Owners of private pools up to 15 m long want the floor, steps, walls and waterline cleaned without a cable in the water. We need a cordless robotic pool cleaner. The owner drops it in, lets it work alone, lifts it out by one hand and empties it at the poolside.

We make pool equipment, assemble on our own line and sell worn parts as spares. Owners must be able to clean or change the filters without tools. Our workshops must be able to change the battery without disturbing the seals of moving parts.

It works in chlorinated or salted water at 5 to 35 °C, among sand and leaves, and dries in full sun. It must sink by itself and hold itself on a wall up to the waterline. It charges from our existing contactless head. The head's face is 45 × 73 mm and it is 10 mm deep. Its catch is 34 mm wide and stands 7 to 15 mm above the lower edge.

| Need | Target or limit |
|---|---|
| Volume | 20,000 a year |
| Factory cost | €320 at most |
| Length × width × height | 520 × 470 × 350 mm at most |
| Dry mass | 13.5 kg at most |
| Run on one charge | 4.5 h at a mean 47 W |
| Recharge | 6 h at most |
| Travel speed | 0.1 m/s at least |
| Water filtered | 2.5 l/s at least |
| Particles retained | 60 µm and larger |
| Debris room | 4 l at least |
| Draining when lifted out | 10 s at most |
| Lift by one hand, still full of water | 250 N |
| Lifting out the debris container | 50 N |
| Push on any cover left open | 30 N |
| Protection | IP68, 3 m deep |

# The design

**Sinking, climbing and steps**

1. **Flood the body and keep one box dry.** The body encloses more than 20 l. Sealed, it would need over 20 kg to sink, and the limit is 13.5 kg. So only one box stays dry, with motors, battery and main board. Eight closed-cell foam floats trim the rest to about 0.12 kg under water, an estimate for the tank. Air leaves through two vents in the lid and two in the handle.

2. **Tracks, not four wheels.** The axles stand 345.5 mm apart and the intake skirts clear the floor by 15 mm. A step's edge between wheels would ground on them; a belt bridges that gap. Each track is a moulded TPE loop, 6 mm short and stretched over its wheels, so it needs no tensioner. A flange on each wheel runs between two rows of belt teeth and guides the belt both ways.

3. **One gearmotor per track.** A single motor would leave steering to the water jets. A side jet gives about 1 N (1.24 kg/s × 0.76 m/s), too little to slew two tracks.
   - A 12-tooth pinion drives a 60-tooth ring inside the front wheel. Torque is 1.5 N m × 5 × 0.85 = 6.4 N m at 20 rpm.
   - Allowing 0.4 N m for each brush half, the front one takes 0.4 × 5 / 0.85 = 2.4 N m at the wheel and the rear one about 0.8 N m. Half the torque is left for sand and belt drag.
   - The pinion hangs 32 mm outside a 608 bearing. Its 133 N tooth load bends the 8 mm stainless shaft to 133 × 32 / 50 = 85 MPa, or 120 MPa at the driver's 9 N m limit, reversed every turn. The sharp step at the bearing needs a radius, not in the model yet, and a fatigue sum. The gearbox's own bearing sees about 130 N, at that limit 180 N, which its supplier must accept.

4. **Brushes without motors.** A second pinion in each ring gear turns half of the front brush at five times wheel speed. The rear wheels turn the rear brush. Separate brush motors would add seals and cost. The brushes run in plain HDPE bushes, wet.

**Water through the filter and out as thrust**

5. **One pump and a rotating sleeve.** Three pumps, for a top jet and two side jets, would need three motors and three sealed shafts. The €320 aim decides for one pump and a small underwater servo. The servo turns a sleeve that opens a side port.
   - A 60 mm three-bladed impeller sits directly on the motor shaft. At 2,700 rpm it should lift 3.1 l/s against 5.5 kPa.
   - The top jet then presses the robot on with about 4.6 N. Holding 1.2 N of weight needs a friction of 0.26. With a side jet open, three fifths of the flow leaves 0.6² × 4.6 = 1.7 N and asks for 0.7, so the robot may slip there. On walls the controller must keep the sleeve centred and steer by the tracks alone, which may cost time along the waterline.

6. **Two filter stages in a lift-out basket.** Leaves would soon cover a single fine filter. Water enters through a floor slot and a flap into an inner basket with 250 µm mesh, which holds about 5 l. It leaves through four pleated 50 µm panels. Pleating doubles their area to about 0.19 m². The panels snap out inward by hand once the inner basket is out.

7. **Close the ways round the filter.** A bulkhead closes the tub ahead of the basket, a lip seal wipes the basket's ledge, and a second lip meets the lid. Water drawn in at the lid's vents reaches the dirty side. Where the basket meets the intake chimney, and the drive necks the chassis, seals are still missing from the model.

**Energy and the dry box**

8. **Twelve 21700 cells.** The run needs 47 × 4.5 = 212 Wh. Cells of 4.9 Ah would give just that and leave no reserve, and cells give less in water at 5 °C. So the pack has 5.8 Ah cells, which cost more and charge longer. Six in series and two in parallel give 21.6 V × 11.6 Ah = 251 Wh. Allowing a tenth for the cold leaves 226 Wh; a cold discharge down to 18 V must confirm it. With 3.5 Ah 18650 cells it would take twenty-four.

9. **One box, not separate pods.** Pods would put motor leads in the water. Here only four leads leave, through IP68 M8 sockets. The housing and cover are PBT-GF30, chosen for its low water uptake, and close on a 3 mm cord squeezed by a fifth. Each shaft has two lip seals in a row. The battery lies behind the drive motors and lifts out past them.

**Hands on the robot**

10. **Handle at the nose.** The pull acts 48 mm ahead of the shell's front pair of handle screws, with 53 mm to the next pair. If the front panel carries nothing, each front screw takes 250 × 101 / 53 / 2 = 238 N. Ribs stand beside these screws, and hollow posts run nearby to the chassis.

11. **Drains.** Fifteen floor windows give about 4,000 mm². Rubber flaps close them under suction and open under the water's weight.

**Materials and processes at 20,000 a year**

- Moulding suits almost every plastic piece. It asks for walls of mostly 2 to 3.5 mm, about 0.6° of draft, and shut-off edges that lean 3.5°.
- ASA goes on most outer faces, ABS inside and, painted, in the recess under the handle, PP in most of the basket, acetal in gears and wheels, and PP-GF30 in the side frames.
- The drive necks' bearing and seal seats and the motor cover's seal seat are bored after moulding, because draft would spoil the fit.
- Flaps are die-cut, brush tubes sawn from PVC pipe, axles and shafts turned from 316.
- One mould serves both sides for wheels, tracks, covers, floats, neck clamps, lid panes and side filter frames.
- Bought: gearmotors, pump motor, servo, battery, charging receiver, bearings, seals, sockets, filter media and screws.

**Assembly**

1. Press the bearings on the output shafts, then join these to the gearboxes. Fit drives, necks, battery and board in the housing.
2. Fit the pump motor and sockets to the cover, close it and leak-test the box at 0.5 bar.
3. Add impeller, bulkhead, shroud, duct, selector and hood. Lower the unit into the chassis.
4. Fit the bay seal, rear housing with keys and charging dock, grilles, and the shell with front panel and handle.
5. Fit side frames with brush pinions and rear wheels, and the brushes, then drive pinions, front wheels, tracks and covers.
6. Fit the lid and drop in the basket.

Leads plug in as each cover goes on and are routed clear of basket and gears. Tracks come off once the snapped-on side covers are removed. The battery is reached from above. The drives stay in place, and the pump's shaft and seals lift off as one with the motor cover.

**Against the brief**

| Target | Verdict |
|---|---|
| Size | Met: 464 × 422 × 310 mm of 520 × 470 × 350 mm |
| Mass | Met: 12.0 of 13.5 kg |
| Run, 4.5 h at 47 W | To be tested in water at 5 °C; 226 Wh expected there for the 212 Wh needed |
| Recharge | To be tested; 11.6 Ah / 2.3 A = 5.0 h plus taper |
| Speed | Met: 0.145 m/s, and 0.12 m/s at 18 V, for 0.1 m/s |
| Flow | To be tested; 3.1 l/s expected at full pump speed, which takes 2.6 A × 21.6 V = 56 W, about 2.6 l/s at best on a nearly empty pack; the flow at a 47 W mean must be worked out |
| 60 µm | To be tested; the medium is 50 µm, the missing seals must be added and all must prove tight |
| Debris | Met: about 5 l for 4 l |
| Draining | To be tested; about 4 s expected |
| Handle, 250 N | To be tested; weakest round the front handle screws |
| Container, 50 N | To be tested; the 1.85 mm over the front handle pin sees about 27 × 6.3 / 4 / (5.7 × 1.85² / 6) = 13 MPa |
| Open lid, 30 N | To be tested; 6.9 N m at the hinge, whose knuckles and stop must be calculated |
| IP68, 3 m | To be tested |
| Sinking, steps, wall and waterline | To be tested; with a side jet open the robot may slip on a wall; water 1% denser (about 14 g/l of salt) adds 0.12 kg of lift and floats it, so the buyer must name the saltiest pool, and the floats shrink to suit |
| Salt, chlorine, sand and sun | To be tested; the pack's heat in the dark shell in full sun is still unknown |
| 15 m pool | To be tested; 272 mm of brush sweeps 142 m² an hour, route coverage is open |
| Charging head | Met for its 45 × 73 × 10 mm: the recess tapers from 47 × 75.5 to 46.3 × 74.8 mm and is 10.4 mm deep. Open for the catch: its slot is 36 × 10 mm but 2 mm deep, and its projection must be asked |
| Tool-free filters, battery change | Met by layout |
| €320 at 20,000 a year | Not costed; served by one pump, driven brushes and shared moulds |

design.py (build123d, millimetres) builds the pieces and their assembly, and ends with product, the parts list, where each made piece names the folder of its shop programs. Its other words: bodies: what moves as one, the first standing still; joins: how the copies of a body hold; joints: a tree, each at 0 in the pose drawn; stops: copies that meet at the end of a range; couples: gears, screws, belts and cables; rolls: how it runs on the floor; springs: their two ends; cables: drawn only; order: each copy with the way it comes from, and how far; show: about six seconds of the product at work; along: threaded on before the wire is fixed; bends: pressed aside as the other moves; limbs: a latch, tab or flap that bends as part of its piece; yearly: how many are made in a year; spec: the ratings, loads, sizes and flows of such a product; drives: what moves each axis. Part 1 of 4:

FILE: design.py
import functools
import math

from build123d import *


# All sizes are in the body's frame: x to the robot's left, y to its rear, z up. The body stands nose down by PITCH.
PITCH = 2.6
DRAFT, LEAST_DRAFT = 0.6, 0.52
WALL = 3  # chassis, shell and rear housing
THIN = 2.5  # covers, lid and ducts
CORNER_R, THIN_R, ROOT_R = 1.5, 1.2, 0.8  # inside corners of the thick walls, of the thin ones, and at the roots of ribs and bosses
SHUT_LEAN = 3.5  # of an edge along which the halves of a mould shut on each other
SEAM = 0.4  # gap between two covers
PLAY = 0.3  # running fit of moulded pieces, on the diameter
SCREWS = {2.9: (6.4, 2.3, 3.2), 3.5: (7.6, 2.8, 3.9), 4.2: (9, 3.4, 4.6)}  # tapping screw: boss, pilot hole, clearance hole

# Running gear
FRONT_AXLE = (-165, 82)
FRONT_R, REAR_R = 75, 41  # over the lugs
WHEELBASE = 345.5
LENGTH = 460
TRACK_X, TRACK_W = 170, 39
LUGS, LUG_H, BELT = 50, 3.5, 3.5
STRETCH = 6  # the belt is drawn as moulded, this much shorter than its way round the wheels: about 20 N of tension
TRACK_TEETH, TOOTH_H, TOOTHED_W = 96, 2.8, 26  # inner teeth
FRONT_TEETH, REAR_TEETH = 41, 21  # wheels and belt have a pitch of 10.69 on the middle of the stretched belt
FLANGE_W, FLANGE_PLAY = 2.5, 0.6  # a flange on each wheel runs between two rows of teeth, and guides the belt both ways
MODULE, RING_TEETH, PINION_TEETH, SHIFT, BACKLASH = 2, 60, 12, 0.3, 0.2
GEAR_W = 17
DRIVE_ANGLE, BRUSH_ANGLE = 62, 225  # where the pinions stand in the ring gear
FRAME_X = 165  # inner face of a side frame
STUB_D, STUB_END = 24, 199  # the front wheel's axle
WHEEL_W, WEB_AT = 33, 23
COVER_X = 211
COVER_PEGS = [(92, 30), (92, -30), (272, 16), (272, -16)]  # along and across the line of the axles
PEG_D = 8
FRAME_SCREWS = [(-178, 112), (-52, 40), (-52, 92), (120, 32), (120, 60)]
POST_D, POST_SEAT, POST_CUP = 9, 2, 12  # the chassis's posts for these screws stand in sockets of the frame, the rear pair on cups
BRUSH_END, TUBE_D, FINS, SLITS = 138, 48, 12, 8
FRONT_BRUSH_R, REAR_BRUSH_R = 40, 41.4  # each fin is bent 0.4 by the floor
JOURNAL_D, BUSH_D, BUSH_X, HEX = 17, 23, 147, 14
AXLE_D, AXLE_END = 8, 185

# Skin: half of the plan, from the nose to the tail, at four heights
SKIN = {
    70: [(0, -238), (60, -235), (108, -227), (145, -209), (169, -173), (175, -120), (168, -30), (161, 38), (153, 105), (143, 158), (121, 188), (74, 204), (0, 209)],
    165: [(0, -228), (60, -225), (108, -218), (146, -200), (169, -164), (173, -114), (165, -27), (158, 39), (150, 106), (140, 157), (118, 187), (72, 202), (0, 207)],
    235: [(0, -212), (60, -209), (108, -201), (142, -185), (162, -152), (166, -104), (161, -25), (155, 41), (147, 107), (137, 156), (116, 185), (71, 200), (0, 205)],
    300: [(0, -193), (60, -190), (107, -182), (134, -167), (149, -138), (155, -92), (156, -23), (151, 42), (144, 107), (134, 154), (114, 183), (70, 198), (0, 203)],
}
TRIM_Z, TRIM_H = 291, 6  # top of the turquoise line
RIM_Z = TRIM_Z - TRIM_H  # top of the shell
CREST_Z = 310  # the top is level when the robot stands
CREST = [(0, -158), (48, -156), (82, -150), (103, -138), (115, -117), (120, -82), (121, -23), (120, 42), (117, 104), (111, 146), (96, 170), (61, 184), (0, 189)]
CROWN = [(-1.9, -0.2), (0, 0), (0.5, 0.2), (0.85, 0.6), (1, 1)]  # shares of the height and of the way from the trim line to the crest
LID_Y = -55  # seam between band and lid
SKIRT = [(-260, 85), (-212, 85, 14), (-207, 135, 60), (-198, 179, 22), (-144, 172)]
GRILLE_TIP, GRILLE_KNEE = (-141, 183), (-21, 197)
GRILLE_TOP = [(-124, 245, 22), (230, 260)]
GRILLE_END_X, GRILLE_END_Y, GRILLE_T = 70, 199.8, 4.7
JET_WINDOW = (-96, -36, 204, 243)
LOUVRE_ANGLE, LOUVRE_T, LOUVRE_YS = 128, 1.8, (-168, 146)
PANEL = [(105, 122, 12), (134, 290)]  # front panel, x and z
PANEL_WALL = 3.8
LIGHT_W, LIGHT_H = 130, 4.4
MOUTH = {-225: [(98, 208, 9), (134, 290)], -160: [(78, 216, 7), (95, 290)]}  # the carrying recess, at two depths
CHEEK = [(-198, 200), (-198, 216), (-168, 239), (-160, 292)]  # where the panel's cheeks meet the liner
LINER = [(-200, 210, 85, 99, 4), (-161, 236, 86, 99, 4), (-147, 258, 88, 108, 9), (-128, 276, 92, 124, 20), (-100, 290, 98, 134, 36), (-76, 297, 102, 140, 50), (-50, 303, 104, 146, 60)]  # y, floor, half widths, radius
DECK = [(-112, 284), (-76, 292), (-50, 299)]  # floor of the paddle's bed
GRIP = [(0, -166, 900), (119, -161, 44), (124, -40)]  # the opening behind the handle
GRIP_END = -148  # of the turquoise face of the handle
BAND_WEBS = [(5.5, GRIP_END - 2), (20, -128)]  # inside the handle: the distance from the opening, and where each ends
TRIM_WEB, WEB_T = (13, -64), 1.4  # the trim's web runs on past the last screw
VENT = (89, -176)
BULGE = [(175, -50), (161, 209, 26), (0, 230, 700)]  # rear housing, at its foot
BULGE_FOOT, BULGE_DRAFT, BULGE_BEVEL = 76, 2, 8
BULGE_FRONT = [(-36, 140), (-13, 215)]
SHELF_Z, SHELF_SLOPE = 216, 0.105
DOCK_AT, DOCK_W, DOCK_H = (112, 160), 56, 92
TERRACE_Z, KEY_Y, KEY_XS = 220, 206, (-30, 0, 30)

# Chassis
FLOOR_Z, FLANGE_Z, GUIDE_TOP, BAY_TOP, TONGUE_TOP = 24, 180, 220, 226, 231
TUB = [(140, -194, 20), (140, -20, 100), (114, 159.8, 16)]
TUNNEL_RS = (43, 44)  # room round the brushes
BULKHEAD_YS = (-32.4, -28.9)  # the wall that closes the basket's bay in front
INTAKE_Y, INTAKE_W, INTAKE_L = 56, 26, 150
DRAIN_YS, DRAIN, DRAIN_PITCH, DRAIN_WINDOWS = (-146, -30, 92), (21, 13), 25, 5  # 4100 mm2 empty the lifted tub in 4 s; the first lies at its low end
SHELL_POST, SHELL_CUP = (146, -106), (80, 177)  # screwed from below to the flange, and from above to the rear housing
HOUSING_POSTS = {197: (155, 12), 215: (134, 186)}  # by the height of the towers on which they stand
# All but the motor unit floods. The floats then leave 0.12 kg of weight under water, between the axles, with the lift 8 above the centre of mass.
FLOAT_PEGS, FLOAT_H = [(30, 184), (108, 184)], 24
KEEL_H, SHOULDER_H, SHOULDER_PEGS = 62, 32, [(80, -92), (130, -66)]
WAIST_H, WAIST_PEGS = 25.5, [(117, -120), (117, -56)]
BAND_SCREWS = [(141, -128), (143, -75)]
PANEL_SCREW, GRIP_SCREW, LINER_SCREW = (120, -164), (58, -176), (113, -75)

# Lid
HINGE, LID_OPEN = (199, 262), 100
HINGE_X, KNUCKLE_W, KNUCKLE_R, CHEEK_T, PIN_D, PIN_L = 28, 5, 4.5, 4, 4, 24  # each side has two knuckles between three cheeks
KNUCKLE_STEP = KNUCKLE_W + CHEEK_T + 2 * PLAY
BRACKET_SCREW, BRACKET_Z, BRACKET_T = (50, 179), 248, 4
TRAY_Z = 258  # the face that meets the basket's seal
TRAY = [(141, -26, 16), (112, 156, 24)]
CHANNEL_X, CHANNEL_Y = 50, -32
HOOD_TOP = 292  # of the channel's mouth
WINDOW = [(118, -14, 8), (96, 168, 6), (84, 172, 4), (63, 94, 14)]
PANE = [(52, -3, 2), (114, -3, 7), (95, 130, 9), (82, 130, 4), (70, 102, 30), (52, 92, 2)]
PANEL_LINE = [(119, -8, 10), (98, 137, 13)]  # the step round the panes
SCOOP = [(43, 112, 10), (56, 230)]  # floor of the top outlet
SCOOP_Z, SCOOP_SLOPE, SCOOP_FLARE = 298, 13, 40
LID_SCREWS = [(137, 11), (121, 122)]
LATCH, LATCH_LIFT = (-40, 302), 21
PADDLE_X, PADDLE_TIP, PADDLE_TAIL = 59, -86, -23
HOOK_X, HOOK_R, HOOK_LEAN, CATCH_Y = 44, 33.5, 25, -71.2
LEAD_IN_Z, LEAD_IN_L = 294.5, 7  # behind each pocket its bezel runs level into the deck; there the hook lands as the lid is pushed shut
BLOCK_X = 74
SPRING_AT, SPRING_D, SPRING_WIRE, SPRING_FREE = (54, -28), 5, 0.5, 18

# Basket, as it sits in its bay
LIFT = 88
SEAL = [(127, -18, 3), (102, 146, 3)]  # outside of the rim seal
COLLAR_H = 24
CAGE = [(136, -26, 20), (109, 154, 22)]  # at its top
LEDGE = [(139.1, -28.4, 4), (110.9, 156.4, 4)]
BASKET_SCREWS = [(132, -22), (106.5, 151)]
FIN_T, FIN_PLAY = 1.6, 0.5  # the cage's fins run along ribs of the bay
GUIDES = [((132, -2), 0, -1), ((112, 131.5), 0, 1), ((87.4, 153.9), 90, -1)]  # place, the way the fin points, and the side of its rib
BASKET_Z, BASKET_LEAN = 70, 3
PANELS = {"Front": (220, 4), "Rear": (172, 4), "Side": (128, 3)}  # width and bays
PANEL_T, PANEL_GAP, PLEAT = 8, 1.4, 6
BAIL_Z, BAIL_W, BAIL_T, BAIL_LEGS = 247, 18, 8, (140, 116)
LATTICE, LATTICE_PITCH = 9, 9

# Motor unit and pump
UNIT = [(115, -176, 8), (115, -56, 8)]
UNIT_WALL, UNIT_FLOOR, UNIT_RIM, UNIT_TOP = 3.5, 90, 160, 175
UNIT_FEET, FOOT_Z = [(100, -132), (100, -72)], 74
BATTERY, BATTERY_Y, WELL_Z = (150, 54, 58), -92.5, 28  # the pack lifts out behind the drive motors
BOARD_Z, BOARD_Y, BOARD_SIZE, BOARD_T = 100, -93, (200, 58), 1.6
BOARD_SCREWS = [(84, -116), (84, -70)]
NOTCH_AT, NOTCH_W = (-21, -116), 7  # the battery's lead comes up through the board's front edge
MOTOR_X, PORT_X, NECK_D = 115, 127, 28
BEARING_X, LIP_X, NECK_END = 143, 152.5, 167.5
SHAFT_D, FLAT, SEAT_D, SEAT_W = 8, 3, 22, 7  # a 608 bearing and the lip seals have the same sizes
BEARING_SEAT, SEAL_SEAT = SEAT_D + 0.01, SEAT_D - 0.25  # the neck slides over the bearing, 22 H7; the seals are rubber-covered
LIPS = 2  # seals in a row on each shaft, packed with grease: the outer one keeps the grit off the inner one
PUMP_Y, IMPELLER_D = -92, 60
DUCT_Z, DUCT_H = 206, 36
DUCT_SCREWS = [(44, -127), (54, -60.5)]
DUCT_SIDE = [(-118, -67), (-95, -38)]  # the side channels at the pump and at the grille
SOCKETS = [(62, -152), (92, -152)]

# Wiring
LEAD_D, WIRES_D, LEAD_Z, LEAD_PEGS = 4, 2.5, 184, [(158, -84), (143, 30)]
PLUGS = {"battery": (-38, -101), "left drive": (52, -113), "right drive": (-52, -113), "pump": (46, -92), "light": (62, -78), "servo": (-62, -78), "buttons": (92, -93), "charger": (-92, -93)}
PLUG_HEADINGS = {"light": -90, "servo": 0, "buttons": 0, "charger": 180}  # of the angled plugs on the cover
LIGHT_LEAD_X = -62

RING_CENTRES = MODULE * (RING_TEETH - PINION_TEETH) / 2
RATIO = RING_TEETH / PINION_TEETH
SLOPE = math.degrees(math.asin((FRONT_R - REAR_R) / WHEELBASE))  # of each run of the track against the line of the axles
LINE = -SLOPE - PITCH
BODY = Pos(0, FRONT_R - LENGTH / 2, FRONT_R) * Rot(PITCH, 0, 0) * Pos(0, -FRONT_AXLE[0], -FRONT_AXLE[1])
SIDE, FRONT = Plane.YZ, Plane.XZ  # outlines in y and z drawn toward +x; in x and z drawn toward -y
SIDES = (1, -1)


def tan(angle):
    return math.tan(math.radians(angle))


def polar(r, angle, centre=(0, 0)):
    return centre[0] + r * math.cos(math.radians(angle)), centre[1] + r * math.sin(math.radians(angle))


REAR_AXLE = polar(WHEELBASE, LINE, FRONT_AXLE)
DRIVE_AXLE = polar(RING_CENTRES, DRIVE_ANGLE, FRONT_AXLE)
BRUSH_AXLE = polar(RING_CENTRES, BRUSH_ANGLE, FRONT_AXLE)


def both(half):
    """The whole of an outline that is symmetric about x = 0."""
    return [*half, *[(-p[0], *p[1:]) for p in reversed(half) if p[0]]]


def pairs(*places):
    return [(s * x, y) for x, y in places for s in SIDES]


def rect(x0, x1, y0, y1, r=0):
    return [(x0, y0, r), (x1, y0, r), (x1, y1, r), (x0, y1, r)]


def outline(corners, z=0, inset=0):
    """A closed wire through corners (x, y) or (x, y, radius), at height z and drawn in by inset."""
    points = [Vector(c[0], c[1], z) for c in corners]
    hand = math.copysign(1, sum(a.cross(b).Z for a, b in zip(points, points[1:] + points[:1])))
    turns = []
    for k, corner in enumerate(corners):
        come, go = (points[k] - points[k - 1]).normalized(), (points[(k + 1) % len(points)] - points[k]).normalized()
        bend = math.atan2(come.cross(go).Z, come.dot(go))
        left = Vector(0, 0, 1).cross(come + go).normalized()
        tip = points[k] + left * (hand * inset / math.cos(bend / 2))
        way = math.copysign(1, bend)
        r = max(corner[2] - way * hand * inset, 0.3) if len(corner) > 2 and corner[2] else 0
        reach = r * abs(math.tan(bend / 2))
        turns.append((tip - come * reach, tip + left * (way * r * (1 / math.cos(bend / 2) - 1)), tip + go * reach, r))
    edges = []
    for (start, middle, end, r), following in zip(turns, turns[1:] + turns[:1]):
        if r:
            edges.append(Edge.make_three_point_arc(start, middle, end))
        edges.append(Edge.make_line(end, following[0]))
    return Wire(edges)


def ruled(*sections):
    """A solid through outlines of lines and arcs, with planes and cones between them."""
    faces = [Face(sections[0]), Face(sections[-1])]
    for low, high in zip(sections, sections[1:]):
        for a, b in zip(low.edges(), high.edges()):
            if a.geom_type == GeomType.LINE:
                faces.append(Face(Wire.make_polygon([a @ 0, a @ 1, b @ 1, b @ 0])))
            elif (a.arc_center - b.arc_center).cross(a.normal()).length < 1e-6:
                faces.append(Face.revolve(Edge.make_line(a @ 0, b @ 0), math.degrees(a.length / a.radius), Axis(a.arc_center, (a % 0).cross(a % 0.1))))
            else:
                faces.append(Face.make_surface_from_curves(a, b))
    return Solid(Shell(faces))


def prism(corners, z0, z1, draft=DRAFT, inset=0, plane=Plane.XY):
    """The outline at z0, drawn to z1 with draft; a negative draft widens it."""
    if not draft:
        return plane * Solid.extrude(Face(outline(corners, z0, inset)), (0, 0, z1 - z0))
    return plane * ruled(outline(corners, z0, inset), outline(corners, z1, inset + abs(z1 - z0) * tan(draft)))


def across(corners, x=300, inset=0):
    """An outline in y and z, drawn right across the robot."""
    return prism(corners, -x, x, 0, inset, SIDE)


def slab(z0, z1, y0=-300, y1=300, x=300):
    return prism(rect(-x, x, y0, y1), z0, z1, 0)


def post(at, d, z0, z1, draft=DRAFT, plane=Plane.XY):
    """A round boss or hole, d across at z0 and narrowing toward z1."""
    foot = Plane((*at, z0), x_dir=(1, 0, 0), z_dir=(0, 0, z1 - z0))
    height = abs(z1 - z0)
    return plane * (Solid.make_cone(d / 2, d / 2 - height * tan(draft), height, foot) if draft else Solid.make_cylinder(d / 2, height, foot))


def bosses(places, screw, tip, root, plane=Plane.XY):
    return [post(at, SCREWS[screw][0], tip, root, -DRAFT, plane) for at in places]


def pilots(places, screw, mouth, floor, plane=Plane.XY):
    """Pilot holes for a tapping screw, each with a lead-in."""
    d, way, deep = SCREWS[screw][1], math.copysign(1, floor - mouth), abs(floor - mouth)
    r = d / 2 + 0.05
    hole = turned([(0, 0), (r + 0.45, 0), (r, way * 0.5), (r - deep * tan(LEAST_DRAFT), way * deep), (0, way * deep)])
    return [plane * (Pos(*at, mouth) * hole) for at in places]


def holes(places, screw, z0, z1, plane=Plane.XY):
    return [post(at, SCREWS[screw][2], z0, z1, -DRAFT if abs(z1 - z0) > WALL else 0, plane) for at in places]


def turned(profile):
    """A profile in radius and z, revolved."""
    return Solid.revolve(FRONT * Face(outline(profile)), 360, Axis.Z)


def flanks(solid):
    """A feature of the left side, and its mirror image."""
    return [solid, solid.mirror(Plane.YZ)]


def inside_corners(shape):
    """The edges along which two faces meet in a sharp inside corner."""
    normals, corners = {}, ShapeList()
    for face in shape.faces():
        for edge in face.edges():
            normal = face.normal_at(edge @ 0.5)
            if normals.setdefault(edge, normal).cross(normal).dot(edge % 0.5) > 0.5:
                corners.append(edge)
    return corners


def blended(r, *solids):
    """The solids as one, rounded where they meet."""
    whole = solids[0].fuse(*solids[1:])
    return whole.fillet(r, inside_corners(whole))


def at_height(edges, *heights):
    """Those of the edges that lie flat at one of the heights."""
    return ShapeList(edge for edge in edges if any(all(abs((edge @ at).Z - z) < 0.01 for at in (0, 0.5, 1)) for z in heights))


def track_ends(front, rear, short):
    """Centres and radii of the two ends of a loop, each moved in between the runs by a quarter of what the loop is short."""
    slip = short / 4
    taper = slip * (front - rear) / WHEELBASE
    return (slip, 0), front - taper, (WHEELBASE - slip, 0), rear + taper


def teardrop(front, rear, z=0, short=0):
    """The outline round both axles; the front axle is the origin and the rear one lies on x."""
    turn = 90 - math.degrees(math.asin((front - rear) / WHEELBASE))
    fore, front, aft, rear = track_ends(front, rear, short)
    a, nose, b, c, tail, d = [(*p, z) for p in (*[polar(front, angle, fore) for angle in (turn, 180, -turn)], *[polar(rear, angle, aft) for angle in (-turn, 0, turn)])]
    return Wire([Edge.make_three_point_arc(a, nose, b), Edge.make_line(b, c), Edge.make_three_point_arc(c, tail, d), Edge.make_line(d, a)])


def hexagon(flats):
    return [polar(flats / math.sqrt(3), 60 * k) for k in range(6)]


def drawn_in(half, inset):
    ring = [Vector(-half[1].X, half[1].Y), *half, Vector(-half[-2].X, half[-2].Y)]
    inward = [Vector(0, 0, 1).cross((p - a) / (p - a).length ** 2 + (b - p) / (b - p).length ** 2).normalized() for a, p, b in zip(ring, half, ring[2:])]
    return [p + way * inset for p, way in zip(half, inward)]


def plan(z, inset=0):
    """The stations of the skin at height z, drawn in by inset."""
    shares = [math.prod((z - other) / (level - other) for other in SKIN if other != level) for level in SKIN]
    return drawn_in([sum((Vector(*p) * share for p, share in zip(station, shares)), Vector()) for station in zip(*SKIN.values())], inset)


def loop(half, height):
    """A smooth closed section through the stations; height is a number, or a function of y."""
    def whole(points):
        return [Vector(-p.X, p.Y) for p in points[:0:-1]] + points[:-1]
    marks = whole(plan(TRIM_Z))
    steps = [(b - a).length for a, b in zip(marks, marks[1:] + marks[:1])]
    points = [Vector(p.X, p.Y, height(p.Y) if callable(height) else height) for p in whole(half)]
    return Wire([Edge.make_spline(points, periodic=True, parameters=[sum(steps[:k]) for k in range(len(steps) + 1)])])


@functools.cache
def skin(inset=0):
    """The body's outer form, or what lies inset inside it."""
    return Solid.make_loft([loop(plan(z, inset), z) for z in (70, 147, 223, 300)])


def crest(y):
    return CREST_Z - y * tan(PITCH)


@functools.cache
def crown(inset=0):
    """The form of band and lid above the trim line; it runs on a little below, for the top outlet."""
    sections = []
    for rise, draw in CROWN:
        lean = math.radians(15 + 70 * max(rise, 0))
        stations = [a + (Vector(*b) - a) * draw for a, b in zip(plan(TRIM_Z), CREST)]
        sections.append(loop(drawn_in(stations, inset * math.cos(lean)), lambda y: TRIM_Z + rise * (crest(y) - TRIM_Z) - inset * math.sin(lean)))
    return Solid.make_loft(sections)


def trim_line(inset, z0, z1):
    """A plate with the body's outline at the trim line, narrowing from z0 to z1."""
    rims = [loop(plan(TRIM_Z, inset + abs(z - z0) * tan(3)), z).edge() for z in (z0, z1)]
    return Solid.make_loft([Wire([rim.trim(k / 15, (k + 1) / 15) for k in range(15)]) for rim in rims], ruled=True)


def seam(side):
    """The face at which the lid (side 1) or the band (side -1) ends."""
    return Plane((0, LID_Y + side * SEAM / 2, RIM_Z), z_dir=(0, side, -tan(DRAFT)))


def shelf(y):
    return SHELF_Z + SHELF_SLOPE * y


# ---------------------------------------------------------------- running gear
# Each piece lies with z along its axis, pointing outward, and z = 0 on the inner edge of the track.

SEAT = LUG_H + BELT  # from the tips of the lugs to the inside of the belt
FLANGE_END, RIM_DROP = TOOTHED_W + FLANGE_W, TOOTH_H + 1.8  # beyond its flange a wheel clears the second row of teeth
FRAME_FACE = FRAME_X + WALL - TRACK_X


def gear(teeth, tip, root, z, thicker):
    """An involute outline with a tooth on x."""
    pitch_r = MODULE * teeth / 2
    base = pitch_r * math.cos(math.radians(20))

    def half(r):
        roll = math.acos(base / r)
        return math.degrees((MODULE * (math.pi / 2 + 2 * SHIFT * tan(20)) + thicker) / (2 * pitch_r) + tan(20) - math.radians(20) - math.tan(roll) + roll)

    start = max(root, base + 0.05)
    flank = [start + (tip - start) * k / 3 for k in range(4)]
    edges = []
    for k in range(teeth):
        def at(r, hand, k=k):
            return (*polar(r, 360 * k / teeth + hand * half(max(r, start))), z)
        rise, fall = [at(r, -1) for r in flank], [at(r, 1) for r in flank[::-1]]
        foot = [fall[-1], at(start, -1, k + 1)] if root == start else [fall[-1], at(root, 1), at(root, -1, k + 1), at(start, -1, k + 1)]
        edges += [Edge.make_spline(rise, parameters=[0, 1, 2, 3]), Edge.make_line(rise[-1], fall[0]), Edge.make_spline(fall, parameters=[0, 1, 2, 3])]
        edges += [Edge.make_line(a, b) for a, b in zip(foot, foot[1:])]
    return Wire(edges)


def gear_teeth(teeth, tip, root, z0, z1, thicker):
    less = abs(z1 - z0) * tan(DRAFT)
    return Solid.make_loft([gear(teeth, tip, root, z0, thicker), gear(teeth, tip - less, root - less, z1, thicker - 2.9 * less)], ruled=True)


def sprocket(teeth, seat):
    """A wheel's toothed rim, with a groove on x."""
    step, root, corners = 360 / teeth, seat - TOOTH_H - 0.2, []
    for k in range(teeth):
        middle = step * (k + 0.5)
        corners += [polar(r, middle + math.degrees(w / r)) for r, w in ((root, -2), (seat - 0.05, -1.1), (seat - 0.05, 1.1), (root, 2))]
    return prism(corners, TOOTHED_W, 0)


def along_track(count, seat):
    """Places at even steps round the track, seat inside the tips of the lugs; x points outward."""
    fore, front, aft, rear = track_ends(FRONT_R - seat, REAR_R - seat, STRETCH)
    run = (aft[0] - fore[0]) * math.cos(math.radians(SLOPE))
    nose, tail = front * math.radians(90 + SLOPE), rear * math.radians(90 - SLOPE)
    half, places = nose + run + tail, []
    for k in range(count):
        s = k * 2 * half / count
        hand, s = (1, s) if s <= half else (-1, 2 * half - s)
        if s < nose:
            angle = 180 - math.degrees(s / front)
            x, y = polar(front, angle, fore)
        elif s < nose + run:
            angle = 90 - SLOPE
            x, y = polar(s - nose, -SLOPE, polar(front, angle, fore))
        else:
            angle = math.degrees((half - s) / rear)
            x, y = polar(rear, angle, aft)
        places.append(Location((x, hand * y, 0), (0, 0, hand * angle)))
    return places


def belt_line(seat):
    return teardrop(FRONT_R - seat, REAR_R - seat, short=STRETCH)


def make_track():
    """A ring that is alike all round; it is drawn and moulded in the shape in which it runs"""
    with BuildPart() as track:
        with BuildSketch():
            add(Face(belt_line(LUG_H), [belt_line(SEAT)]))
        extrude(amount=TRACK_W)
        with BuildSketch(Plane.XY, Plane.XY.offset(TRACK_W - 1.6)):  # edge ribs
            add(Face(belt_line(LUG_H - 0.8), [belt_line(LUG_H + 1)]))
        extrude(amount=1.6)
        lug = prism([(-1, -3), (LUG_H - 0.02, -0.9), (LUG_H - 0.02, 0.9), (-1, 3)], 0, TRACK_W, 0)
        add([place * lug for place in along_track(LUGS, LUG_H)])
        tip, places = -BELT / 2 - TOOTH_H, along_track(TRACK_TEETH, SEAT - BELT / 2)
        tooth = [(0, -2.6), (0, 2.6), (tip, 1.2), (tip, -1.2)]
        add([place * prism(tooth, 0, TOOTHED_W - FLANGE_PLAY, 0) for place in places])
        add([place * prism(tooth, FLANGE_END + FLANGE_PLAY, WHEEL_W, 0) for place in places[::2]])
    return track.part


STUB_TIP = STUB_END - TRACK_X
RING_R = MODULE * RING_TEETH / 2
WHEEL_SPRUE = (27, 0)  # a boss on one spoke takes the sprue, clear of the track


def make_front_wheel():
    """A four-spoked wheel with a ring gear inside its rim"""
    seat, rim, web_top, bore = FRONT_R - SEAT, FRONT_R - SEAT - RIM_DROP, WEB_AT + WALL, STUB_D + PLAY
    hoop = rim - 3.2
    inside = RING_R + MODULE * (1.25 + SHIFT)
    with BuildPart() as wheel:
        add(Rot(0, 0, 180) * sprocket(FRONT_TEETH, seat))
        add(turned([(0, TOOTHED_W), (seat, TOOTHED_W), (seat, FLANGE_END), (rim, FLANGE_END), (rim - 0.2, TOOTHED_W + 0.3), (0, TOOTHED_W + 0.3)]))
        add(turned([(hoop - 2.2, web_top), (hoop, web_top), (hoop - 0.2, WHEEL_W), (hoop - 2, WHEEL_W)]))
        add(gear_teeth(RING_TEETH, inside, RING_R - MODULE * (0.85 - SHIFT), 0, WEB_AT, BACKLASH + 0.5), mode=Mode.SUBTRACT)
        add(post((0, 0), bore + 6, WEB_AT + 1, FRAME_FACE + 0.8))
        fillet(at_height(wheel.edges().filter_by(GeomType.CIRCLE), WEB_AT), CORNER_R)
        add(post((0, 0), bore + 6, WEB_AT + 1, STUB_TIP - 0.4))
        add(post((0, 0), bore, FRAME_FACE, WHEEL_W), mode=Mode.SUBTRACT)
        with PolarLocations(0, 4):
            add(prism([(17, 17, 5), (54, 17, 4), (43, 43, 40), (17, 54, 4)], WEB_AT - 1, web_top + 1, 2), mode=Mode.SUBTRACT)
            add([prism(rect(math.sqrt(22**2 - y * y) + 1, hoop - 1 - abs(y) / 10, y - 1, y + 1), web_top, WHEEL_W - 2, 1) for y in (-12, 0, 12)])
        add(post(WHEEL_SPRUE, 4.4, WHEEL_W, web_top - 1, -1))
        fillet(at_height(inside_corners(wheel), TOOTHED_W + 0.3), ROOT_R)
    return wheel.part


def make_wheel_cap():
    with BuildPart() as cap:
        add(turned([(2.3, 0), (20, 0), (20, 1.5), (19, THIN), (2.3, THIN)]))
    return cap.part


def pinion():
    pitch_r = MODULE * PINION_TEETH / 2
    return gear_teeth(PINION_TEETH, pitch_r + MODULE * (1 + SHIFT), pitch_r - MODULE * (1.25 - SHIFT), FRAME_FACE + 1.4, GEAR_W, -BACKLASH / 2)


def flat_bore(mouth, floor, flats=1):
    """The room for a shaft with a flat on +x, or with one on each side."""
    flat = prism(rect(FLAT + 0.02, SHAFT_D, -SHAFT_D, SHAFT_D), floor, mouth)
    return post((0, 0), SHAFT_D + 0.02, floor, mouth, -DRAFT) - flanks(flat)[:flats]


def make_drive_pinion():
    with BuildPart() as wheel:
        add(pinion())
        add(flat_bore(FRAME_FACE, GEAR_W - 2, 2), mode=Mode.SUBTRACT)
        add(post((0, 0), 3.3, 0, GEAR_W, 0), mode=Mode.SUBTRACT)
        with PolarLocations(7.3, 6, 30):
            add(post((0, 0), 2.8, GEAR_W, 2, 1), mode=Mode.SUBTRACT)  # cored
    return wheel.part


PLUG_FACE, SOCKET = BRUSH_END - TRACK_X, 14


def shank(top):
    """The journal of a brush pinion or rear wheel, and the hexagon that drives the brush."""
    return [post((0, 0), JOURNAL_D, top, PLUG_FACE + 1.5, 0.5), prism(hexagon(HEX + 0.1), PLUG_FACE + 2, PLUG_FACE + 1.5 - SOCKET, 0.5)]


def axle_bore(top):
    return [post((0, 0), AXLE_D + PLAY, top, PLUG_FACE - SOCKET, -0.5)]


def make_brush_pinion():
    with BuildPart() as wheel:
        add(pinion())
        add(shank(0))
        add(axle_bore(GEAR_W), mode=Mode.SUBTRACT)
        add(post((0, 0), 12.6, GEAR_W, AXLE_END - TRACK_X - 0.3, 1), mode=Mode.SUBTRACT)
        with PolarLocations(8.3, PINION_TEETH):
            add(post((0, 0), 2.2, GEAR_W, 2, 0.6), mode=Mode.SUBTRACT)  # cored
    return wheel.part


def make_rear_wheel():
    seat, rim, web = REAR_R - SEAT, REAR_R - SEAT - RIM_DROP, AXLE_END - TRACK_X - 0.3
    with BuildPart() as wheel:
        add(sprocket(REAR_TEETH, seat))
        add(turned([(0, TOOTHED_W), (seat, TOOTHED_W), (seat, FLANGE_END), (rim, FLANGE_END), (rim - 0.1, WHEEL_W - 3), (0, WHEEL_W - 3)]))
        add(turned([(0, -1), (seat - 6.2, -1), (seat - 6.5, WHEEL_W - 6, CORNER_R), (19.5, WHEEL_W - 6, CORNER_R), (17.5, web - 3), (0, web - 3)]), mode=Mode.SUBTRACT)
        add(turned([(0, web), (15, web, CORNER_R), (17.3, WHEEL_W), (0, WHEEL_W)]), mode=Mode.SUBTRACT)
        add(post((0, 0), JOURNAL_D + 1.4, FRAME_FACE + 1.4, web - 1, -DRAFT))
        fillet(at_height(inside_corners(wheel), web - 3), CORNER_R)
        add(shank(0))
        add(axle_bore(web), mode=Mode.SUBTRACT)
    return wheel.part


def make_brush_bush():
    """A plain bearing, whose flange is the grey end of the brush."""
    face, end = BUSH_X - TRACK_X, PLUG_FACE + 2
    with BuildPart() as bush:
        add(turned([(0, FRAME_FACE + 1), (BUSH_D / 2 - 0.6, FRAME_FACE + 1), (BUSH_D / 2 - 0.15, FRAME_FACE), (BUSH_D / 2 + 0.05, face), (22, face, 4), (27, end + 1.5), (27, end), (24.4, end), (20.6, face - THIN, 2), (BUSH_D / 2, face - THIN), (BUSH_D / 2 - 0.3, end), (0, end)]))
        add(post((0, 0), JOURNAL_D + PLAY, 0, end - 1, 0.5), mode=Mode.SUBTRACT)
    return bush.part


TUBE_L, TUBE_WALL, PLUG_FLANGE = BRUSH_END - 2, 2.4, 1.5
SLIT_W, SLIT_R = 1.2, TUBE_D / 2 + 5.5
SLIT_ZS = [TUBE_L * (k + 1) / (SLITS + 1) for k in range(SLITS)]


def make_brush_tube():
    with BuildPart() as tube:
        with BuildSketch():
            Circle(TUBE_D / 2)
            Circle(TUBE_D / 2 - TUBE_WALL, mode=Mode.SUBTRACT)
        extrude(amount=TUBE_L)
    return tube.part


def make_brush_plug():
    """Ends a brush tube, and takes the hexagon of a pinion or rear wheel; z = 0 is the tube's end"""
    r = TUBE_D / 2 - TUBE_WALL - 0.05
    with BuildPart() as plug:
        add(turned([(0, PLUG_FLANGE), (TUBE_D / 2, PLUG_FLANGE), (TUBE_D / 2, 0), (r, 0), (r - 0.12, -11), (r - 0.7, -12), (r - 2, -12), (r - 2.3, -1), (0, -1)]))
        add(post((0, 0), 20, 0, -SOCKET - 2))
        add(prism(hexagon(HEX), PLUG_FLANGE, PLUG_FLANGE - SOCKET - 1, 0.5), mode=Mode.SUBTRACT)
        add(post((0, 0), AXLE_D + PLAY, 0, -SOCKET - 3, 0), mode=Mode.SUBTRACT)
        with PolarLocations(15, 6):
            add(post((0, 0), 8, -1, PLUG_FLANGE, 0), mode=Mode.SUBTRACT)  # the tube floods and drains through these, however it stands
    return plug.part


def sleeve(tip, slits):
    r = TUBE_D / 2 + 2.5
    with BuildPart() as brush:
        with BuildSketch():
            Circle(r)
            with PolarLocations(0, FINS):
                add(Face(outline([(r - 1, -1.4), (tip, -0.7), (tip, 0.7), (r - 1, 1.4)])))
            Circle(TUBE_D / 2 - 0.6, mode=Mode.SUBTRACT)  # stretched over the tube
        extrude(amount=TUBE_L)
        for z in slits:
            with BuildSketch(Plane.XY.offset(z)):
                Circle(tip + 1)
                Circle(SLIT_R, mode=Mode.SUBTRACT)
            extrude(amount=SLIT_W / 2, both=True, mode=Mode.SUBTRACT)
    return brush.part


def make_front_sleeve():
    return sleeve(FRONT_BRUSH_R, SLIT_ZS)


def make_rear_sleeve():
    return sleeve(REAR_BRUSH_R, [])


TAP_DEPTH, PITCHES = 12, {3: 0.5, 4: 0.7}


def drilled(d, depth, drill, drill_depth):
    """A tapped or reamed blind hole down from z = 0, with its chamfer and what the drill leaves under it."""
    return turned([(0, 0), (d / 2 + 0.3, 0), (d / 2, -0.3), (d / 2, -depth), (drill / 2, -depth), (drill / 2, -drill_depth), (0, -drill_depth - drill / 2 / tan(70))])


def tapped(d, depth):
    return drilled(d, depth, d - PITCHES[d], depth + 3 * PITCHES[d])


def make_brush_axle():
    """Runs through both halves of a brush; tapped M4 at each end"""
    with BuildPart() as axle:
        Cylinder(AXLE_D / 2, 2 * AXLE_END)
        chamfer(axle.edges().filter_by(GeomType.CIRCLE), 0.5)
        add([end * Pos(0, 0, AXLE_END) * tapped(4, TAP_DEPTH) for end in (Location(), Rot(180, 0, 0))], mode=Mode.SUBTRACT)
    return axle.part


SOCKET_END, SOCKET_LEDGE, BARB_Z = 22, 14.65, 14.2


def cover_peg(at, root):
    """Leans on the outer side of its socket; the barb's ramp of 45 degrees lets go under a firm pull"""
    (x, y), out, r, tip = at, math.copysign(1, at[1]), PEG_D / 2 - 0.3, SOCKET_END - 12
    barb = turned([(0, tip), (r - 0.7, tip), (r, BARB_Z - 0.6), (r, BARB_Z), (r - 0.7, BARB_Z + 0.7), (0, BARB_Z + 0.7)])
    stem = post((x, y + out * 0.18), 2 * r, tip, SOCKET_END + 1, -0.5)
    return stem.fuse(Pos(x, y + out * 0.7) * barb, post(at, PEG_D + 1.2, SOCKET_END, root, -DRAFT))


def make_track_cover():
    face, front, rear = COVER_X - TRACK_X, FRONT_R - SEAT - 0.8, REAR_R - SEAT - 0.8
    with BuildPart() as cover:
        add(Solid.make_loft([teardrop(front - less, rear - less, z, STRETCH) for less, z in ((0, WHEEL_W + 1), (0.2, face - 2), (8, face))], ruled=True))
        add(Solid.make_loft([teardrop(front - less, rear - less, z, STRETCH) for less, z in ((2.3, WHEEL_W), (2.6, face - 4), (8.3, face - THIN))], ruled=True), mode=Mode.SUBTRACT)
        add([cover_peg(at, face - 2) for at in COVER_PEGS])
        add([post(at, PEG_D - 3.4, SOCKET_END - 12, face - THIN, 0.5) for at in COVER_PEGS], mode=Mode.SUBTRACT)
    return cover.part


def post_end(y):
    """Where the chassis's posts at y meet the frame."""
    return FRAME_X - POST_CUP * (y > 0)


def on_frame(at):
    """A place in y and z of the body, as the left side frame sees it."""
    y, z = at[0] - FRONT_AXLE[0], at[1] - FRONT_AXLE[1]
    return polar(math.hypot(y, z), math.degrees(math.atan2(z, y)) - LINE)


@functools.cache
def make_left_frame():
    """Carries the front wheel's axle, the bushes of both brushes and the sockets of the cover"""
    back, inner = FRAME_FACE - WALL, BUSH_X - TRACK_X
    brush, rear, front_r, rear_r = on_frame(BRUSH_AXLE), (WHEELBASE, 0), FRONT_R - SEAT - 1, REAR_R - SEAT - 4
    with BuildPart() as frame:
        add(Solid.make_loft([teardrop(front_r, rear_r, FRAME_FACE), teardrop(front_r - 0.2, rear_r - 0.2, back - 8)], ruled=True))
        add(post(brush, 54, FRAME_FACE, inner))
        add(Solid.make_loft([teardrop(front_r - 2.7, rear_r - 2.7, back), teardrop(front_r - 2.5, rear_r - 2.5, back - 9)], ruled=True) - post(brush, 53.9, back + 1, inner), mode=Mode.SUBTRACT)
        add(post(brush, 48.6, back, inner, -DRAFT), mode=Mode.SUBTRACT)
        add([post(at, BUSH_D + 6, back, inner) for at in (brush, rear)])
        add([prism(rect(x - 1, x + 1, -half, half), back, back - 7) for x, half in ((72, 58), (150, 49.5), (210, 43.5), (305, 33))])
        fillet(at_height(inside_corners(frame), back), THIN_R)
        add([post(at, BUSH_D, inner, FRAME_FACE, 0.5) for at in (brush, rear)], mode=Mode.SUBTRACT)
        add(prism([(WHEELBASE, -5), (WHEELBASE + 32, -11), (WHEELBASE + 32, 11), (WHEELBASE, 5)], inner, FRAME_FACE), mode=Mode.SUBTRACT)  # the fork's mouth
        add(post(on_frame(DRIVE_AXLE), NECK_D + 0.4, back - 1, FRAME_FACE, 0), mode=Mode.SUBTRACT)
        add(post((0, 0), STUB_D, FRAME_FACE, STUB_TIP))
        add(post((0, 0), STUB_D - 6, back, STUB_TIP - 3), mode=Mode.SUBTRACT)
        add(bosses([(0, 0)], 4.2, STUB_TIP - 16, STUB_TIP - 2))
        add(pilots([(0, 0)], 4.2, STUB_TIP, STUB_TIP - 16), mode=Mode.SUBTRACT)
        add([post(at, PEG_D + 5.6, SOCKET_END, FRAME_FACE, -DRAFT) for at in COVER_PEGS])
        fillet(at_height(inside_corners(frame), FRAME_FACE), ROOT_R)
        add([post(at, PEG_D, SOCKET_LEDGE, SOCKET_END, -0.5) for at in COVER_PEGS], mode=Mode.SUBTRACT)
        add([post(at, PEG_D + 2, SOCKET_LEDGE, back, -DRAFT) for at in COVER_PEGS], mode=Mode.SUBTRACT)
        for at in FRAME_SCREWS:  # one round socket places the frame; the others leave play along it
            (x, y), r, play = on_frame(at), (POST_D + PLAY) / 2, 0.5 * (at != FRAME_SCREWS[1])
            socket, end = rect(x - r - play, x + r + play, y - r, y + r, r - 0.1), post_end(at[0]) - TRACK_X
            if end < back:
                add(post((x, y), 15, end, back, -DRAFT))
                add(post((x, y), 9.4, end + WALL, FRAME_FACE, -DRAFT), mode=Mode.SUBTRACT)
            add(prism(socket, end, end - POST_SEAT, 0, -2) - prism(socket, end, end - POST_SEAT, 0))
            add(holes([(x, y)], 4.2, end, end + WALL), mode=Mode.SUBTRACT)
    return frame.part


def make_right_frame():
    with BuildPart() as frame:
        add(make_left_frame())
        mirror(about=Plane.XZ, mode=Mode.REPLACE)
    return frame.part


# ---------------------------------------------------------------- body

def grille_outline():
    tail = GRILLE_TOP[-1][0]
    return [GRILLE_TIP, GRILLE_KNEE, (BULGE_FRONT[1][0] - 2, shelf(BULGE_FRONT[1][0]), 14), (tail, shelf(tail)), *GRILLE_TOP[::-1]]


def skirt_cut():
    """What the shell leaves free: the wheel arches, the grilles and the rear housing."""
    tail, nose = GRILLE_TOP[-1][0], SKIRT[0][0]
    arch = across([*SKIRT, GRILLE_TIP, *GRILLE_TOP, (tail, 0), (nose, 0)])
    foot, top = shelf(205) + SEAM, GRILLE_TOP[-1][1]
    stern = prism(both([(GRILLE_END_X - 0.4 - (top - foot) * tan(SHUT_LEAN), foot), (GRILLE_END_X - 0.4, top), (GRILLE_END_X - 0.4, 280)]), -tail - 10, -150, 0, plane=FRONT)
    return arch - stern


def panel_field(inset=0):
    return prism(both(PANEL), 152, 260, LEAST_DRAFT, inset - 0.4, FRONT)


def bay_opening():
    """The opening in the shell's top: under the liner, then round the basket, then behind the lid's channel."""
    x, y = LINER_SCREW
    return both([(128, -200), (128, y - 14, 4), (x - 7, y - 8, 6), (x - 7, y + 8, 6), (147, -50, 12), (147, -15, 100), (140, 70, 200), (126, 160, 18), (66, 168, 4), (66, 198)])


def hinge_slots(inset=0):
    """The tail of the hinge bracket bears on their floor."""
    reach = PIN_L / 2 + 0.6
    return flanks(prism(rect(HINGE_X - reach, HINGE_X + reach, HINGE[0] - 12, HINGE[0] + 12), BRACKET_Z + inset, RIM_Z + 1, -SHUT_LEAN, inset))


def outlet_notch(inset=0):
    return prism(both([(56, 267, 4), (77, 292)]), -220, -185, 0, inset, FRONT)


def make_shell():
    top = RIM_Z
    with BuildPart() as shell:
        add(skin())
        split(bisect_by=Plane.XY.offset(top), keep=Keep.BOTTOM)
        add(skin(WALL) & slab(0, top - WALL), mode=Mode.SUBTRACT)
        add(skirt_cut(), mode=Mode.SUBTRACT)
        shoulder = Solid.make_loft([loop(plan(top - 12, -1), top - 12), loop(plan(top + 1, 2.4), top + 1)], ruled=True)
        add(slab(top - 11, top + 0.5, y1=LID_Y) - shoulder, mode=Mode.SUBTRACT)  # bevel under the handle's trim
        add(prism(bay_opening(), top - WALL - 0.5, top + 1, 0), mode=Mode.SUBTRACT)
        add(panel_field(), mode=Mode.SUBTRACT)
        add(outlet_notch(), mode=Mode.SUBTRACT)
        fillet(at_height(inside_corners(shell), top - WALL), CORNER_R)
        add(hinge_slots(), mode=Mode.SUBTRACT)
        # posts down to the chassis, and cups down to the rear housing
        posts, cups = pairs(SHELL_POST), pairs(SHELL_CUP)
        add([post(at, 14, BRACKET_Z, top - 1, -1) for at in cups])
        add([post(at, 9, BRACKET_Z + WALL, top, -1) for at in cups] + holes(cups, 4.2, BRACKET_Z, BRACKET_Z + WALL), mode=Mode.SUBTRACT)
        add([post(at, 9.6, FLANGE_Z, top - 1, -0.9) for at in posts])
        add([post(at, 7.8, top, FLANGE_Z + 16, 0.9) for at in posts], mode=Mode.SUBTRACT)
        add(pilots(posts, 4.2, FLANGE_Z, FLANGE_Z + 17), mode=Mode.SUBTRACT)
        x, y = BAND_SCREWS[0]  # ribs beside the screws that the handle pulls on
        for side in SIDES:
            add(flanks(prism(rect(x - 10, x + 25, y + 6 * side - 1.1, y + 6 * side + 1.1), top - WALL - 5, top - 1, -1) & skin(WALL - 0.4)))
        add(holes(pairs(*BAND_SCREWS, LINER_SCREW), 3.5, top - WALL, top), mode=Mode.SUBTRACT)
    return shell.part


def mouth(inset=0):
    return Solid.make_loft([FRONT * outline(both(corners), -y, inset) for y, corners in MOUTH.items()], ruled=True)


def ahead_of_liner(gap=0):
    return across([*CHEEK, (-260, CHEEK[-1][1]), (-260, CHEEK[0][1])], inset=gap)


LIGHT_Z = PANEL[0][1] + SEAM + LIGHT_H / 2
LENS_Y, LENS_DEPTH, LENS_SCREW = -224, 12, (76, LIGHT_Z + 6)


def light_slot(inset=0):
    low = LIGHT_Z - LIGHT_H / 2
    return prism(both([(LIGHT_W / 2, low), (LIGHT_W / 2 - 6, low + LIGHT_H)]), -LENS_Y - 1, 245, DRAFT, inset, FRONT)

def make_front_panel():
    top, (ear_x, ear_y) = RIM_Z, PANEL_SCREW
    with BuildPart() as panel:
        add((skin() & panel_field(SEAM)) - skin(PANEL_WALL))
        add((skin(WALL + SEAM) - skin(WALL + 2.2)) & ((panel_field(-4) - panel_field(2)) & slab(0, 268)))  # lap behind the shell
        add(skin(1) & mouth(-THIN) & ahead_of_liner(SEAM))
        add(skin(1) & prism(rect(-ear_x - 8, ear_x + 8, top - WALL - 0.4, top + 2), 200, -ear_y - 7, plane=FRONT))  # ears under the handle's screws
        add(mouth(), mode=Mode.SUBTRACT)
        add(prism(rect(8 - ear_x, ear_x - 8, top - 8, top + 2), 2 - CHEEK[-1][0], 140, -DRAFT, plane=FRONT), mode=Mode.SUBTRACT)
        split(bisect_by=Plane((0, -180, top), z_dir=(0, tan(DRAFT), 1)), keep=Keep.BOTTOM)
        add(flanks(prism([(ear_x - 2, ear_y - 2, 1.9), (ear_x + 2, ear_y - 2, 1.9), (ear_x + 2.3, ear_y + 12), (ear_x - 2.3, ear_y + 12)], top - WALL - 1, top + 1, 0)), mode=Mode.SUBTRACT)
        add(light_slot(-0.3), mode=Mode.SUBTRACT)
        back = -LENS_Y - LENS_DEPTH + 2
        add(bosses(pairs(LENS_SCREW), 2.9, back, 227.5, FRONT))
        add(pilots(pairs(LENS_SCREW), 2.9, back, 225, FRONT), mode=Mode.SUBTRACT)
    return panel.part


def louvre_gaps():
    """The gaps between ribs that stand wide apart over the jet and close up toward the tail."""
    gaps, y, wide = [], LOUVRE_YS[0], LOUVRE_T / math.sin(math.radians(LOUVRE_ANGLE))
    while y < LOUVRE_YS[1]:
        step = min(10, max(5, 7.5 - y / 18))
        gaps.append(prism([polar(r, LOUVRE_ANGLE, (y + along, 230)) for r, along in ((-70, wide), (-70, step), (50, step), (50, wide))], 175, 125, inset=-0.2, plane=SIDE))
        y += step
    return gaps


def grille_tongues(grow=0):
    return [prism(rect(y - grow, y + 20 + grow, shelf(y) - 6, shelf(y) + 6), 100, 200, 0, plane=SIDE) for y in (30, 110)]


def grille_field(inset):
    return prism(grille_outline(), GRILLE_END_X, 180, LEAST_DRAFT, inset - 0.3, SIDE)


@functools.cache
def make_left_grille():
    ribbed = prism(grille_outline(), 180, 120, DRAFT, SEAM + 2, SIDE)
    gaps = [gap for gap in (ribbed & Compound(louvre_gaps())).solids() if gap.volume > 1000]
    above = across([(-170, 186), (-30, 201), (-20, shelf(-20) + SEAM), (150, shelf(150) + SEAM), (150, 300), (-170, 300)])
    lap = (grille_field(-4) & above).fuse(*grille_tongues()) - grille_field(SEAM + 1)
    with BuildPart() as grille:
        add(grille_field(SEAM))
        add(gaps, mode=Mode.SUBTRACT)
        add(skin(2.2) & (grille_field(SEAM + 0.5) - prism(rect(*JET_WINDOW), 180, 120, plane=SIDE)))
        add(skin(WALL + SEAM) & lap)  # a lap behind the shell, and two tongues in the rear housing
        add(skin(), mode=Mode.INTERSECT)
        add(skin(GRILLE_T), mode=Mode.SUBTRACT)
        split(bisect_by=FRONT.offset(-GRILLE_END_Y))  # a small flat for the gate
    return grille.part


def make_right_grille():
    with BuildPart() as grille:
        add(make_left_grille())
        mirror(about=Plane.YZ, mode=Mode.REPLACE)
    return grille.part


@functools.cache
def bulge(inset=0):
    """The rear housing's form: leaning flanks, a sloping shelf, and a bevel round both."""
    (y0, z0), (y1, z1) = BULGE_FRONT
    lean = (y1 - y0) / (z1 - z0)
    profile = across([(y0 - 80 * lean, z0 - 80), (y1, shelf(y1), 16), (260, shelf(260)), (260, z0 - 80)], inset=inset)
    form = prism(both([(BULGE[0][0] + 1, BULGE[0][1] - 18), *BULGE[1:]]), BULGE_FOOT, 260, BULGE_DRAFT, inset) & profile
    edges = [e for e in form.edges() if e.bounding_box().max.Z > BULGE_FOOT + 1 and abs(e.center().X) + max(e.center().Y, 0) > 120 and e.bounding_box().size.Z < 140 + 100 * (e.center().Y < 0)]
    form = form.solid().chamfer(BULGE_BEVEL - 0.6 * inset, None, edges)
    return form - prism(rect(-52, 52, KEY_Y - 13, 260, 5), TERRACE_Z - inset, 260, -10, -inset)  # terrace for the buttons


def dock_plane():
    """The right flank of the rear housing, at the middle of the charging dock."""
    (x0, y0), (x1, y1, _) = BULGE[:2]
    along, (y, z) = Vector(x1 - x0, y1 - y0).normalized(), DOCK_AT
    x = x0 + (y - y0) * (x1 - x0) / (y1 - y0) - (z - BULGE_FOOT) * tan(BULGE_DRAFT) / along.Y
    return Plane((-x, y, z), x_dir=(along.X, -along.Y, 0), z_dir=(-along.Y, -along.X, tan(BULGE_DRAFT)))


def dock_window():
    return prism(rect(-DOCK_W / 2, DOCK_W / 2, -DOCK_H / 2, DOCK_H / 2, 7), -WALL - 1, 4, -5, 2.1, dock_plane())


def below_housing():
    (y0, z0), foot = BULGE_FRONT[0], (240, BULGE_FOOT - 4)
    return across([(-200, SKIRT[-1][1] + 17), (y0, z0 + 2, 200), foot, (240, 0), (-200, 0)])


BOX_SCREW = (64, KEY_Y - 4)


def make_rear_housing():
    arm = [SKIRT[-1], (-5, 120), (-5, GRILLE_KNEE[1] + 2), GRILLE_TIP]
    with BuildPart() as housing:
        add(bulge())
        add(bulge(WALL), mode=Mode.SUBTRACT)
        corners = inside_corners(housing)
        fillet(corners - at_height(corners, TERRACE_Z - WALL), CORNER_R)  # all but the one behind the keypad
        add(flanks((prism(arm, 100, 200, 0, SEAM, SIDE) & skin()) - bulge(1)))
        add(slab(0, shelf(0) - 8, y1=0) & skin(WALL), mode=Mode.SUBTRACT)
        add(prism(both([(150, -60), (149, 0, 200), (138, 110, 200), (124, 166, 14)]), 200, 260), mode=Mode.SUBTRACT)
        add(below_housing(), mode=Mode.SUBTRACT)
        add(dock_window(), mode=Mode.SUBTRACT)
        add([prism(rect(x - 10, x + 10, KEY_Y - 4, KEY_Y + 4, 3), TERRACE_Z - 4, TERRACE_Z + 1, 0) for x in KEY_XS], mode=Mode.SUBTRACT)
        # slots for the grilles' tongues, posts, and bosses for the hinge, the shell and the button box
        for tongue in grille_tongues(SEAM):
            add(flanks((skin(WALL - 0.2) - skin(WALL + 3)) & tongue), mode=Mode.SUBTRACT)
        for z, (x, y) in HOUSING_POSTS.items():
            add(bosses(pairs((x, y)), 4.2, z, shelf(y) - 1.5))
            add(pilots(pairs((x, y)), 4.2, z, shelf(y) - WALL - 0.5), mode=Mode.SUBTRACT)
        add(bosses(pairs(BRACKET_SCREW, SHELL_CUP), 4.2, BRACKET_Z, shelf(BRACKET_SCREW[1]) - 1.5))
        add(pilots(pairs(BRACKET_SCREW, SHELL_CUP), 4.2, BRACKET_Z, BRACKET_Z - 14), mode=Mode.SUBTRACT)
        add(bosses(pairs(BOX_SCREW), 2.9, BOX_TOP, shelf(BOX_SCREW[1]) - 1.5))
        add(pilots(pairs(BOX_SCREW), 2.9, BOX_TOP, shelf(BOX_SCREW[1]) - WALL), mode=Mode.SUBTRACT)
    return housing.part


def grip_opening(z0, z1, inset=0, draft=DRAFT):
    return prism(both(GRIP), z0, z1, draft, inset)


def handle_web(ahead, tip, root, end):
    """A web that follows the opening as far as y = end, WEB_T thick at the height tip."""
    web = grip_opening(tip, root, -ahead - WEB_T / 2, -0.8) - grip_opening(tip, root, WEB_T / 2 - ahead, 0.8)
    return web & prism(rect(-200, 200, -250, end), tip, root, -1)


def make_band():
    screws = pairs(*BAND_SCREWS, PANEL_SCREW, GRIP_SCREW)
    with BuildPart() as band:
        add(crown() - crown(THIN) - slab(0, TRIM_Z))
        for ahead, end in BAND_WEBS:  # they stand on the trim; a wider root would sink the polished face
            add(handle_web(ahead, RIM_Z + THIN, 325, end) & crown(1))
            fillet(inside_corners(band), 0.6)
        add(grip_opening(TRIM_Z, 330, -2.2, -2) & prism(rect(-200, 200, GRIP_END + SEAM, 0), 320, RIM_Z) & crown(1))
        fillet(inside_corners(band).filter_by(lambda edge: edge.center().Y > GRIP_END + 3), ROOT_R)
        add(crown(1) & Compound(bosses(screws, 3.5, RIM_Z + THIN, 325)))
        split(bisect_by=seam(-1))
        add(grip_opening(TRIM_Z - 1, 330, draft=-1), mode=Mode.SUBTRACT)
        add([crown(THIN - 0.3) & pilot for pilot in pilots(screws, 3.5, RIM_Z + THIN, 320)], mode=Mode.SUBTRACT)
        add([prism(rect(x - 5.3, x + 5.3, y - 1.3, y + 1.3, 1), TRIM_Z, 320, -DRAFT) for x, y in pairs(VENT)], mode=Mode.SUBTRACT)  # air vents
    return band.part


def make_trim():
    """The turquoise line under the band, which is also the underside of the handle."""
    with BuildPart() as trim:
        add(trim_line(-0.9, RIM_Z, TRIM_Z))
        add(trim_line(THIN - 0.6, TRIM_Z, RIM_Z + THIN), mode=Mode.SUBTRACT)
        ahead, end = TRIM_WEB
        gaps = [prism(rect(x - 5.5, x + 5.5, y - 10, y + 10), RIM_Z, 315, -1) for x, y in pairs(GRIP_SCREW)]
        add((handle_web(ahead, 312, RIM_Z + 1, end) - gaps) & crown(THIN + 0.3))
        fillet(inside_corners(trim), ROOT_R)
        face = blended(ROOT_R, grip_opening(RIM_Z + 1, 330, -4, 1), grip_opening(RIM_Z + 1, RIM_Z + THIN, -6, 0))
        add(face & prism(rect(-200, 200, -250, GRIP_END), RIM_Z, 330) & crown(THIN + 0.3))
        add(grip_opening(RIM_Z - 1, 330, -0.3, -0.6), mode=Mode.SUBTRACT)
        split(bisect_by=seam(-1))
        add(holes(pairs(*BAND_SCREWS, PANEL_SCREW, GRIP_SCREW), 3.5, RIM_Z, RIM_Z + THIN), mode=Mode.SUBTRACT)
    return trim.part


@functools.cache
def hollow(wall=0):
    """The room of the carrying recess, from its sill up to the deck; with wall, the liner's underside."""
    sections = []
    for k, (y, floor, low, high, r) in enumerate(LINER):
        before, after = LINER[max(k - 1, 0)], LINER[min(k + 1, len(LINER) - 1)]
        drop = wall * (math.hypot(1, (after[1] - before[1]) / (after[0] - before[0])) - 1)
        sections.append(FRONT * outline(both([(low, floor - drop, r), (high, 320), (high + 1, 330)]), -y, -wall))
    bed = across([*DECK, (DECK[-1][0], 325), (DECK[0][0], 325)], inset=-wall) & prism(both([(PADDLE_X - 6, 270), (PADDLE_X + 12, 328)]), 40, 130, 0, -wall, FRONT)
    return Solid.make_loft(sections[:2], ruled=True).fuse(Solid.make_loft(sections[1:]), bed)


def make_liner():
    with BuildPart() as liner:
        add(hollow(THIN) & prism(rect(-200, 200, LINER[0][0] - 5, LID_Y), 200, 316))
        add(bosses(pairs(LINER_SCREW), 3.5, RIM_Z, 304))
        add(hollow(), mode=Mode.SUBTRACT)
        add(slab(RIM_Z - SEAM, 340) - grip_opening(RIM_Z - 1, 341, SEAM), mode=Mode.SUBTRACT)
        add(ahead_of_liner(), mode=Mode.SUBTRACT)
        add([pilot - hollow(THIN - 0.3) for pilot in pilots(pairs(LINER_SCREW), 3.5, RIM_Z, 304)], mode=Mode.SUBTRACT)
        pocket = rect(HOOK_X - 7, HOOK_X + 7, CATCH_Y - 10, CATCH_Y, 1)  # for the latch, in a low bezel
        bezel = rect(HOOK_X - 7, HOOK_X + 7, CATCH_Y - 10, CATCH_Y + LEAD_IN_L, 1)
        add(flanks(prism(bezel, 288, LEAD_IN_Z, 12, -3) & across([*[(y, z + 0.8) for y, z in DECK], *[(y, z - 1) for y, z in DECK[::-1]]])))
        add(flanks(prism(pocket, 280, 300, 0)), mode=Mode.SUBTRACT)
    return liner.part


# ---------------------------------------------------------------- lid, drawn shut

SCOOP_PLANE = Plane((0, *polar(-SCOOP[0][1], -SCOOP_SLOPE, (SCOOP[0][1], SCOOP_Z))), x_dir=(1, 0, 0), z_dir=(0, tan(SCOOP_SLOPE), 1))
TOP_PLANE = Plane((0, 0, CREST_Z - THIN), x_dir=(1, 0, 0), z_dir=(0, tan(PITCH), 1))  # underside of the lid's skin
LID_FACE = RIM_Z + THIN  # top of the frame's flange
OUTLET = [(39, 117, 7), (47, 189, 3)]
OUTLET_FLANGE = rect(-CHANNEL_X, CHANNEL_X, 114, 192, 2)


def scoop(wall=0):
    """The hollow round the top outlet."""
    return prism(both(SCOOP), -wall, 40, -SCOOP_FLARE, -wall * tan(45 - SCOOP_FLARE / 2), SCOOP_PLANE)


def make_lid_skin():
    screws = pairs(*LID_SCREWS, (BLOCK_X, LATCH[0]))
    pillars = bosses(screws, 3.5, LID_FACE, 320)
    with BuildPart() as lid:
        add(crown() - (crown(THIN) - scoop(THIN)))
        fillet(inside_corners(lid), THIN_R)
        add(crown(1) & Compound(pillars))
        add([crown(THIN - 0.3) & pilot for pilot in pilots(screws, 3.5, LID_FACE, 320)], mode=Mode.SUBTRACT)
        add(prism(both(WINDOW), -0.5, 4, -2, plane=TOP_PLANE), mode=Mode.SUBTRACT)
        add(under_scoop(both(OUTLET), THIN + 1, 0.1), mode=Mode.SUBTRACT)
        split(bisect_by=seam(1))
        add(slab(0, TRIM_Z) - scoop(THIN - 0.1) - pillars, mode=Mode.SUBTRACT)
        add(scoop(), mode=Mode.SUBTRACT)
        # ribs that close the paddle's bearings and stop its tails
        add(flanks(prism(rect(PADDLE_X + 2, PADDLE_X + 7, LATCH[0] - 5, LATCH[0] + 5), LATCH[1] + 2.7, 310.5, -1)))
        add(flanks(prism(rect(SPRING_AT[0] - 1, SPRING_AT[0] + 1, SPRING_AT[1] - 3, SPRING_AT[1] + 3), LATCH[1] + 2.05, 310, -1)))
    return lid.part
